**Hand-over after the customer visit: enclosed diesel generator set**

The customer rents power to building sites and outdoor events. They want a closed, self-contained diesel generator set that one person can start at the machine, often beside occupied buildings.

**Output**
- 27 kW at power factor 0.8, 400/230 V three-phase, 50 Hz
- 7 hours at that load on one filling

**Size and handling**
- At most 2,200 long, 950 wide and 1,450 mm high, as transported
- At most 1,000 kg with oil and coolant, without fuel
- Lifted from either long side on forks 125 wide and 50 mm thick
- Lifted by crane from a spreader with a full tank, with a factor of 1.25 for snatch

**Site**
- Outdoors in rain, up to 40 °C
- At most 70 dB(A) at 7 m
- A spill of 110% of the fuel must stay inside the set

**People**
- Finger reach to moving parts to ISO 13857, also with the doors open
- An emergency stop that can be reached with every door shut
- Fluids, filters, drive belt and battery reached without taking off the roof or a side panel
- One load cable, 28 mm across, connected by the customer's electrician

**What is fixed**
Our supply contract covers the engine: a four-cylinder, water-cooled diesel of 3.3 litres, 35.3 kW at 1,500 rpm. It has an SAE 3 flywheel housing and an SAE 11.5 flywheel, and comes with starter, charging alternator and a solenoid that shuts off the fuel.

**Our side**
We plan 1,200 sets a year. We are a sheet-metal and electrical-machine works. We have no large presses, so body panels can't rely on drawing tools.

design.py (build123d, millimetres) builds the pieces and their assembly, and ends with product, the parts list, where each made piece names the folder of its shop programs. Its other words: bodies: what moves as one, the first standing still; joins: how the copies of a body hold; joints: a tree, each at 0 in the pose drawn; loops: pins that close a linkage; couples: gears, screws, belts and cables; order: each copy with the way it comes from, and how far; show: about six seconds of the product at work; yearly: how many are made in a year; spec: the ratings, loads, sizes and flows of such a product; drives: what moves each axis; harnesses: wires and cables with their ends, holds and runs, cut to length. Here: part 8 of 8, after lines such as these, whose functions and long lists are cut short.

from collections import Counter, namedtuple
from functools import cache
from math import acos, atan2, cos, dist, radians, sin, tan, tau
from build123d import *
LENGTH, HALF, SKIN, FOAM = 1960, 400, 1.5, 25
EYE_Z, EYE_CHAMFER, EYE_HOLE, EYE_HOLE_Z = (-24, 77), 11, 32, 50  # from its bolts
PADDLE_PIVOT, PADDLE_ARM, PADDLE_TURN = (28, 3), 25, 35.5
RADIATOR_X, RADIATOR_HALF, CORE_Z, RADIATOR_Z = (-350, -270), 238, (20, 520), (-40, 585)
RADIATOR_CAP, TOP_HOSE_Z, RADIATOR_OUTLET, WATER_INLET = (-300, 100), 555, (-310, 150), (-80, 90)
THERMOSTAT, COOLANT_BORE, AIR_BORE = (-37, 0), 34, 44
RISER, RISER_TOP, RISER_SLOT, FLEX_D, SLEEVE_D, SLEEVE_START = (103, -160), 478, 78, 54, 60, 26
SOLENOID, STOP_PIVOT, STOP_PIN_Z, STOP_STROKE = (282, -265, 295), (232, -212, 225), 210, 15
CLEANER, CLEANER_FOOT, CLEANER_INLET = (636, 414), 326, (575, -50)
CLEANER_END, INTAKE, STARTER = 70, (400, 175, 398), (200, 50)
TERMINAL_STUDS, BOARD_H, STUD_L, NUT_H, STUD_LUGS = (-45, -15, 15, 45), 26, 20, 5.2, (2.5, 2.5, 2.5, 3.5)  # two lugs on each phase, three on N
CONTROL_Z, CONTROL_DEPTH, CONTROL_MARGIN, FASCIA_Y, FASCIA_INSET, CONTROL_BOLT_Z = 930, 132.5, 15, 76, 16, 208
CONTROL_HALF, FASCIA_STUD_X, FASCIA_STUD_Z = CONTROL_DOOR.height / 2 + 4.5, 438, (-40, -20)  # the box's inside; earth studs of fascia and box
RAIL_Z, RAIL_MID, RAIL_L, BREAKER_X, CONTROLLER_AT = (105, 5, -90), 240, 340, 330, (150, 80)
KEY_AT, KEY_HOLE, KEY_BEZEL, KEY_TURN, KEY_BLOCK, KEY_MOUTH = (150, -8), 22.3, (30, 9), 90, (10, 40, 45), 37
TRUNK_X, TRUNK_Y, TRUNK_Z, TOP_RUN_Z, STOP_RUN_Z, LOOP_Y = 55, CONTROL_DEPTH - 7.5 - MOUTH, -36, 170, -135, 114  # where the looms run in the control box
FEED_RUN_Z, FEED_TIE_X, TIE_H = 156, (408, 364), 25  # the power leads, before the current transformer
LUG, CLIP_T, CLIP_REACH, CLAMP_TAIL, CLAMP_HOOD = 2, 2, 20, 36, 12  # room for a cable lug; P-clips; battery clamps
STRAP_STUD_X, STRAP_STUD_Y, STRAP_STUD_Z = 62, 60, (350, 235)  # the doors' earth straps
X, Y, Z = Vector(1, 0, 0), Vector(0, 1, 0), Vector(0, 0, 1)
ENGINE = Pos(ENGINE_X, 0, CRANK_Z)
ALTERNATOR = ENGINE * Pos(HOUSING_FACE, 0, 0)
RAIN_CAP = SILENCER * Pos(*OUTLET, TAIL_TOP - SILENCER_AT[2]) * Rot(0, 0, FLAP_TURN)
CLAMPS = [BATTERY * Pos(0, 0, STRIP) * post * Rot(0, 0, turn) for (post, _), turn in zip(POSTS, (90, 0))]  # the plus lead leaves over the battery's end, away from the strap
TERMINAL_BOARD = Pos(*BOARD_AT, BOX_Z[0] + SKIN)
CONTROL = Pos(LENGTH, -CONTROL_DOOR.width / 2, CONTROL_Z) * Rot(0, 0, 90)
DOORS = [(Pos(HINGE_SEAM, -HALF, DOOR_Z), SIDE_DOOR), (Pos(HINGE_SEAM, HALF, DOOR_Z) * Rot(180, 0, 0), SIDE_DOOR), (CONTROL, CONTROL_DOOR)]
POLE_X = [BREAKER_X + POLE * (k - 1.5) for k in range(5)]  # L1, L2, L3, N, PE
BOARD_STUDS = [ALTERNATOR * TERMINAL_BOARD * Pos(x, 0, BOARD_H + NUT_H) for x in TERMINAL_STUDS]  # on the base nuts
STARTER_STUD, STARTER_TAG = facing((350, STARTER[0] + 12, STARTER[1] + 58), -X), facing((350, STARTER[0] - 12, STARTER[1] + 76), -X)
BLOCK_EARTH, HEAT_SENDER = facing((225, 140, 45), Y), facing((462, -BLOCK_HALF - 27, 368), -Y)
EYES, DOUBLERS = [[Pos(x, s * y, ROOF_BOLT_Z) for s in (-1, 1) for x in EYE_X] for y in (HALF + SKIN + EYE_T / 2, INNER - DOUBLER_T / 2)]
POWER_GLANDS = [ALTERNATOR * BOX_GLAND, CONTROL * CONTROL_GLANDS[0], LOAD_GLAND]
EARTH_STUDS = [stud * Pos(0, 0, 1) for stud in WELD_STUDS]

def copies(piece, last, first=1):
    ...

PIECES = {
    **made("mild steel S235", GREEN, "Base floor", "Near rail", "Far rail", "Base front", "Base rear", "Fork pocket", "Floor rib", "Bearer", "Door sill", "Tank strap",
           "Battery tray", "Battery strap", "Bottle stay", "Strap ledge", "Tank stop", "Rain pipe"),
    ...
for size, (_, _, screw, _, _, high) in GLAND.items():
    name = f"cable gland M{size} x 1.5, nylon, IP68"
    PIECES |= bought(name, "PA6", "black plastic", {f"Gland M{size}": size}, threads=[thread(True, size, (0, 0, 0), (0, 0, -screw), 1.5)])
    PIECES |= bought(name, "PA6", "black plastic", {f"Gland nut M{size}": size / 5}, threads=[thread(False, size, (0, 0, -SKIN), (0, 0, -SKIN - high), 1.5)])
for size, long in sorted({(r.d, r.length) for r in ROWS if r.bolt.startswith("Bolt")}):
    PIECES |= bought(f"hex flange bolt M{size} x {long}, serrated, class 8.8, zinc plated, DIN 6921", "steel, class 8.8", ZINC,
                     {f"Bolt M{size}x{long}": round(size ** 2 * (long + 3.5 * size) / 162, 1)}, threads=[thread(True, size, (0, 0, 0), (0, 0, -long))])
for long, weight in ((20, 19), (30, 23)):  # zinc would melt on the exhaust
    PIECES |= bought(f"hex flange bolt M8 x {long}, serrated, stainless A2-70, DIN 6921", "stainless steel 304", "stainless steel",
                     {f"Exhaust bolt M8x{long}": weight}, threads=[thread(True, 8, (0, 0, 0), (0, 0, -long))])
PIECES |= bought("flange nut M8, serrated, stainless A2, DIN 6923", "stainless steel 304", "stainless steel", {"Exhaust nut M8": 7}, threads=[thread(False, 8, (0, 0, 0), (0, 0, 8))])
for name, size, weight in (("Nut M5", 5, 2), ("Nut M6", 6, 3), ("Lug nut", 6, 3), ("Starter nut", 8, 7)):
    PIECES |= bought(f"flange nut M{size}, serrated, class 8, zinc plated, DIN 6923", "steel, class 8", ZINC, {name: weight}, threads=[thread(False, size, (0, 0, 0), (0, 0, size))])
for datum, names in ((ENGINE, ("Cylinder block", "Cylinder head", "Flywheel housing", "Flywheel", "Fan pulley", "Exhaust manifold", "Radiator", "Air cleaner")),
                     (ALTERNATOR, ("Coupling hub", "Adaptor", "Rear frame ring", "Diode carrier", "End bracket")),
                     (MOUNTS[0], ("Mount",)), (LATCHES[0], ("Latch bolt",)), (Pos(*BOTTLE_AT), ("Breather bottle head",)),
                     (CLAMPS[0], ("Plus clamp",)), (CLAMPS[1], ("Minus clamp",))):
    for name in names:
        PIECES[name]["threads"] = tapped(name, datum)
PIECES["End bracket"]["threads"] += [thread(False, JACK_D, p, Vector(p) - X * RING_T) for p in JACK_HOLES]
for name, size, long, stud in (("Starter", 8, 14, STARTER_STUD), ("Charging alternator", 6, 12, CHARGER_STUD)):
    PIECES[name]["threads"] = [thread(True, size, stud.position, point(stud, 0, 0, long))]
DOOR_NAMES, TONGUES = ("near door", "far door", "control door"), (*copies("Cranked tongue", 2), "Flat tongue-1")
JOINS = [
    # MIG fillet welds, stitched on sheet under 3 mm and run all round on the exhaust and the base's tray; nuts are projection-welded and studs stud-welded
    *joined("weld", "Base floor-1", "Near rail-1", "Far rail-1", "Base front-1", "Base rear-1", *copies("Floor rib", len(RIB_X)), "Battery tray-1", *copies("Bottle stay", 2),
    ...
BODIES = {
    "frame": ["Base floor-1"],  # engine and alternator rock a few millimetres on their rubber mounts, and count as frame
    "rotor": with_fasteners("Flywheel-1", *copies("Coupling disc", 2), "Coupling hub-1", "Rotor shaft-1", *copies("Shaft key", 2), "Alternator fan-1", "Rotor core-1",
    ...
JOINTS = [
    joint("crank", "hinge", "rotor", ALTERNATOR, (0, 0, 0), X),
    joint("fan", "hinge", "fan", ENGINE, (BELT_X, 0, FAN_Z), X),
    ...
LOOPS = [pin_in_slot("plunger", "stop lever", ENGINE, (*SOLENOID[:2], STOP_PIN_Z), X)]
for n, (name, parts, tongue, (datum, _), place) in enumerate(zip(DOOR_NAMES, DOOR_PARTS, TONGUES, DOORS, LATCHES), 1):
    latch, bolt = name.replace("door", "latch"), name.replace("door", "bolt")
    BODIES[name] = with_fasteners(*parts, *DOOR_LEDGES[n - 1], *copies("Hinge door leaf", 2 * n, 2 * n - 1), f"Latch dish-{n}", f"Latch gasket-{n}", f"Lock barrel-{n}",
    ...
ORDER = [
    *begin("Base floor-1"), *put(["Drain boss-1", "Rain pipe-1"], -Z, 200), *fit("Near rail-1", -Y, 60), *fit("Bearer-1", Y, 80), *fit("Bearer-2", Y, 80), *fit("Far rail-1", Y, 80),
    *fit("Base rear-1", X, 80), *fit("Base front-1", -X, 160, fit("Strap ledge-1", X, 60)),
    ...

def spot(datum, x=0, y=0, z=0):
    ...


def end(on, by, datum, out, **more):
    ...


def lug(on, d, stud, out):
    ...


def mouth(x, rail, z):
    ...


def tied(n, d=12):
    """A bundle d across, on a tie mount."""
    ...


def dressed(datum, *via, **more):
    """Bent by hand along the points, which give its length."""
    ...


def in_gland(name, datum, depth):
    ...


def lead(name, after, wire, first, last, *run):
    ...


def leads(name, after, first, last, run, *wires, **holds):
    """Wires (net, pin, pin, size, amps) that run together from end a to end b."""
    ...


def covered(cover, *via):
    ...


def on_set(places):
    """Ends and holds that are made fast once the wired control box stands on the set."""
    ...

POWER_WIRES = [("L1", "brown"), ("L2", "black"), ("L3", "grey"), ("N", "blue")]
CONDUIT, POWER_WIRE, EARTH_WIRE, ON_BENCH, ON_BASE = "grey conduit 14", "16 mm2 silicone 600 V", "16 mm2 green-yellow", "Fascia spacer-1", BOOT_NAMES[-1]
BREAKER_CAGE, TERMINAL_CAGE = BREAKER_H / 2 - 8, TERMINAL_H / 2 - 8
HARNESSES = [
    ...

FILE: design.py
    {"name": "Power leads", "after": ON_BENCH,
     "ends": {**on_set({"board": {**lug("Terminal board-1", 6, ALTERNATOR * TERMINAL_BOARD * Pos(0, 0, BOARD_H + NUT_H), Y),
                                  "pins": {net: spot(stud) for (net, _), stud in zip(POWER_WIRES, BOARD_STUDS)}},
                        "frame": lug("Earth stud-5", 6, EARTH_STUDS[4], -X)}),
              "PE": end("Earth terminal-1", "ferrule", mouth(POLE_X[4], 2, TERMINAL_CAGE), Z),
              **{net: end("Breaker-1", "ferrule", mouth(x, 1, BREAKER_CAGE), Z) for (net, _), x in zip(POWER_WIRES, POLE_X)}},
     "holds": {**on_set({"out": in_gland("Gland M40-1", POWER_GLANDS[0], 20)}), "in": in_gland("Gland M40-2", POWER_GLANDS[1], 20),
               "gather": {"at": spot(POWER_GLANDS[0], 0, 0, -25), "along": [0, 1, 0]}, "fan": tied(5, 22), "phases": tied(6, 16)},
     "runs": [["board", 108, "gather"], ["frame", 120, "gather"], ["gather", 45, "out"], covered("conduit 25", "out", 570, [1615, 245, 800], [1650, 225, 1010], "in"), ["in", 94, "fan"],
              dressed(CONTROL, "fan", 0, "phases"), *[dressed(CONTROL, "phases", 0, (x, TRUNK_Y, FEED_RUN_Z), net) for (net, _), x in zip(POWER_WIRES[:3], POLE_X)],
              dressed(CONTROL, "fan", 0, (POLE_X[3], TRUNK_Y, RAIL_Z[0] + 10), "N"), dressed(CONTROL, "fan", 0, (POLE_X[4], TRUNK_Y, RAIL_Z[0]), "PE")],
     "wires": [*[[net, f"board.{net}", f"{net}.1", f"{POWER_WIRE} {colour}", 0 if net == "N" else 55] for net, colour in POWER_WIRES],
               ["PE", "frame.1", "PE.1", EARTH_WIRE]]},
    *[lead(f"Load link {net}", ON_BENCH, [net, f"{POWER_WIRE} {colour}", 55], end("Breaker-1", "ferrule", mouth(x, 1, -BREAKER_CAGE), -Z),
           end(f"Load terminal-{n}", "ferrule", mouth(x, 2, TERMINAL_CAGE), Z), 35) for n, ((net, colour), x) in enumerate(zip(POWER_WIRES, POLE_X), 1)],
    leads("Battery plus", ON_BASE, end("Plus clamp-1", "screw", CLAMPS[0] * Pos(0, -CLAMP_TAIL, 8), X), lug("Starter-1", 8, ENGINE * STARTER_STUD, Y),
          covered("red sleeve", "a", 470, [1225, 310, 340], [1085, 300, 530], "b"), ("BAT", 1, 1, "35 mm2 red", 25)),
    lead("Battery minus", ON_BASE, ["0V", "35 mm2 black", 25], end("Minus clamp-1", "screw", CLAMPS[1] * Pos(0, -CLAMP_TAIL, 8), -Y),
         lug("Cylinder block-1", 8, ENGINE * BLOCK_EARTH, X * 0.4 - Z), 300, [950, 205, 350], [962, 162, 470]),
    *[lead(f"Door strap {k + 1}", TONGUES[k], ["PE", "4 mm2 flex green-yellow"],
           *[lug(f"Earth stud-{n + 1}", 6, EARTH_STUDS[n], -Z) for n in (2 * k, 2 * k + 1)],
           275, spot(datum, 52, 35, STRAP_STUD_Z[1 - k])) for k, (datum, _) in enumerate(DOORS[:2])],
    leads("Fascia strap", ON_BENCH, lug("Earth stud-9", 6, EARTH_STUDS[8], -Z), lug("Earth stud-8", 6, EARTH_STUDS[7], -Z),
          dressed(CONTROL, "a", 0, *[(FASCIA_STUD_X, y, 30 - CONTROL_HALF) for y in (CONTROL_DEPTH - 5, FASCIA_Y + 7)], "b"), ("PE", 1, 1, "4 mm2 flex green-yellow")),
    lead("Frame strap", "@power unit", ["PE", EARTH_WIRE], lug("Earth stud-6", 6, EARTH_STUDS[5], Y), lug("Earth stud-7", 6, EARTH_STUDS[6], Y), 148, [1675, -95, 257]),
]

product = {
    "name": "Enclosed diesel generator set 38 kVA",
    "yearly": 1200,
    "pieces": PIECES,
    "bodies": BODIES,
    "joins": JOINS,
    "joints": JOINTS,
    "loops": LOOPS,
    "couples": [{"follows": "fan", "drive": "crank", "between": ["Fan pulley-1", "Flywheel-1"], "belt": "Fan belt-1"},
                {"follows": "charger", "drive": "crank", "between": ["Charging pulley-1", "Flywheel-1"], "belt": "Fan belt-1"}],
    "drives": [{"joint": "crank", "by": ["Cylinder block-1", "Flywheel-1"], "rated": 225, "peak": 245, "speed": 9000, "brake": False},  # 35.3 kW at 1500 rpm
               {"joint": "fuel solenoid", "by": ["Stop solenoid-1", "Solenoid plunger-1"], "rated": 90, "peak": 110, "speed": 150, "brake": False}],
    "order": ORDER,
    "harnesses": HARNESSES,
    "show": [{"move": {"near latch": PADDLE_TURN, "far latch": PADDLE_TURN, "control latch": PADDLE_TURN}, "seconds": 0.5},
             {"move": {"near door": 130, "far door": 110, "control door": 100}, "seconds": 1.5},
             {"move": {"key switch": KEY_TURN, "near latch": 0, "far latch": 0, "control latch": 0}, "seconds": 0.4},
             {"move": {"fuel solenoid": STOP_STROKE}, "seconds": 0.4},
             {"move": {"crank": 360, "rain flap": 35}, "seconds": 1},
             {"move": {"crank": 1800, "breaker": 60}, "seconds": 2.5, "steady": True},
             {"move": {"crank": 2160, "fuel solenoid": 0, "rain flap": 0, "emergency stop": 5}, "seconds": 1}],
    "spec": {"size": [LENGTH, 820, 1280], "grams": 842000,
             "volts": 400, "amps": 55, "hz": 50, "watts": 30400, "ka": 6, "bil_kv": 4, "watts_lost": 4000, "cooling": "IC01", "ip": "IP23",
             # Hung from a spreader with a full tank, a rear eye carries 3350 N and a front eye 1350 N; the rest is for snatch
             "loads": [{"on": eye, "newtons": 4700, "way": [0, 0, 1], "at": spot(place, 0, 0, EYE_HOLE_Z + EYE_HOLE / 2)}
                       for eye, place in zip(copies("Lifting eye", 4), EYES)],
             "flows": [{"of": "exhaust gas", "bar": 0.05, "in": spot(ENGINE, *RISER, RISER_TOP + 15), "out": spot(RAIN_CAP, 0, 0, -15), "open": {"rain flap": 35}, "bore": 20},
                       {"of": "coolant", "bar": 0.9, "in": spot(ENGINE, *THERMOSTAT, 470), "out": spot(ENGINE, RADIATOR_X[1], 0, TOP_HOSE_Z), "open": {}, "bore": 20},
                       {"of": "coolant", "bar": 0.9, "in": spot(ENGINE, *RADIATOR_OUTLET, RADIATOR_Z[0]), "out": spot(ENGINE, *WATER_INLET, 90), "open": {}, "bore": 20},
                       {"of": "air", "bar": 0.05, "in": spot(ENGINE, CLEANER[0], CLEANER_END, CLEANER[1]), "out": spot(ENGINE, *INTAKE), "open": {}, "bore": 30}],
             "mates": [["Flywheel housing-1", "SAE housing 3"], ["Adaptor-1", "SAE adaptor 3"], ["Flywheel-1", "SAE flywheel 11.5"], ["Coupling disc-1", "SAE disc 11.5"],
                       ["DIN rail-2", "DIN rail"], ["Breaker-1", "DIN foot"], ["Button cup-1", "22 mm hole"], ["Terminal box-1", "gland hole M40"],
                       ["Battery-1", "battery post +"]]},
}
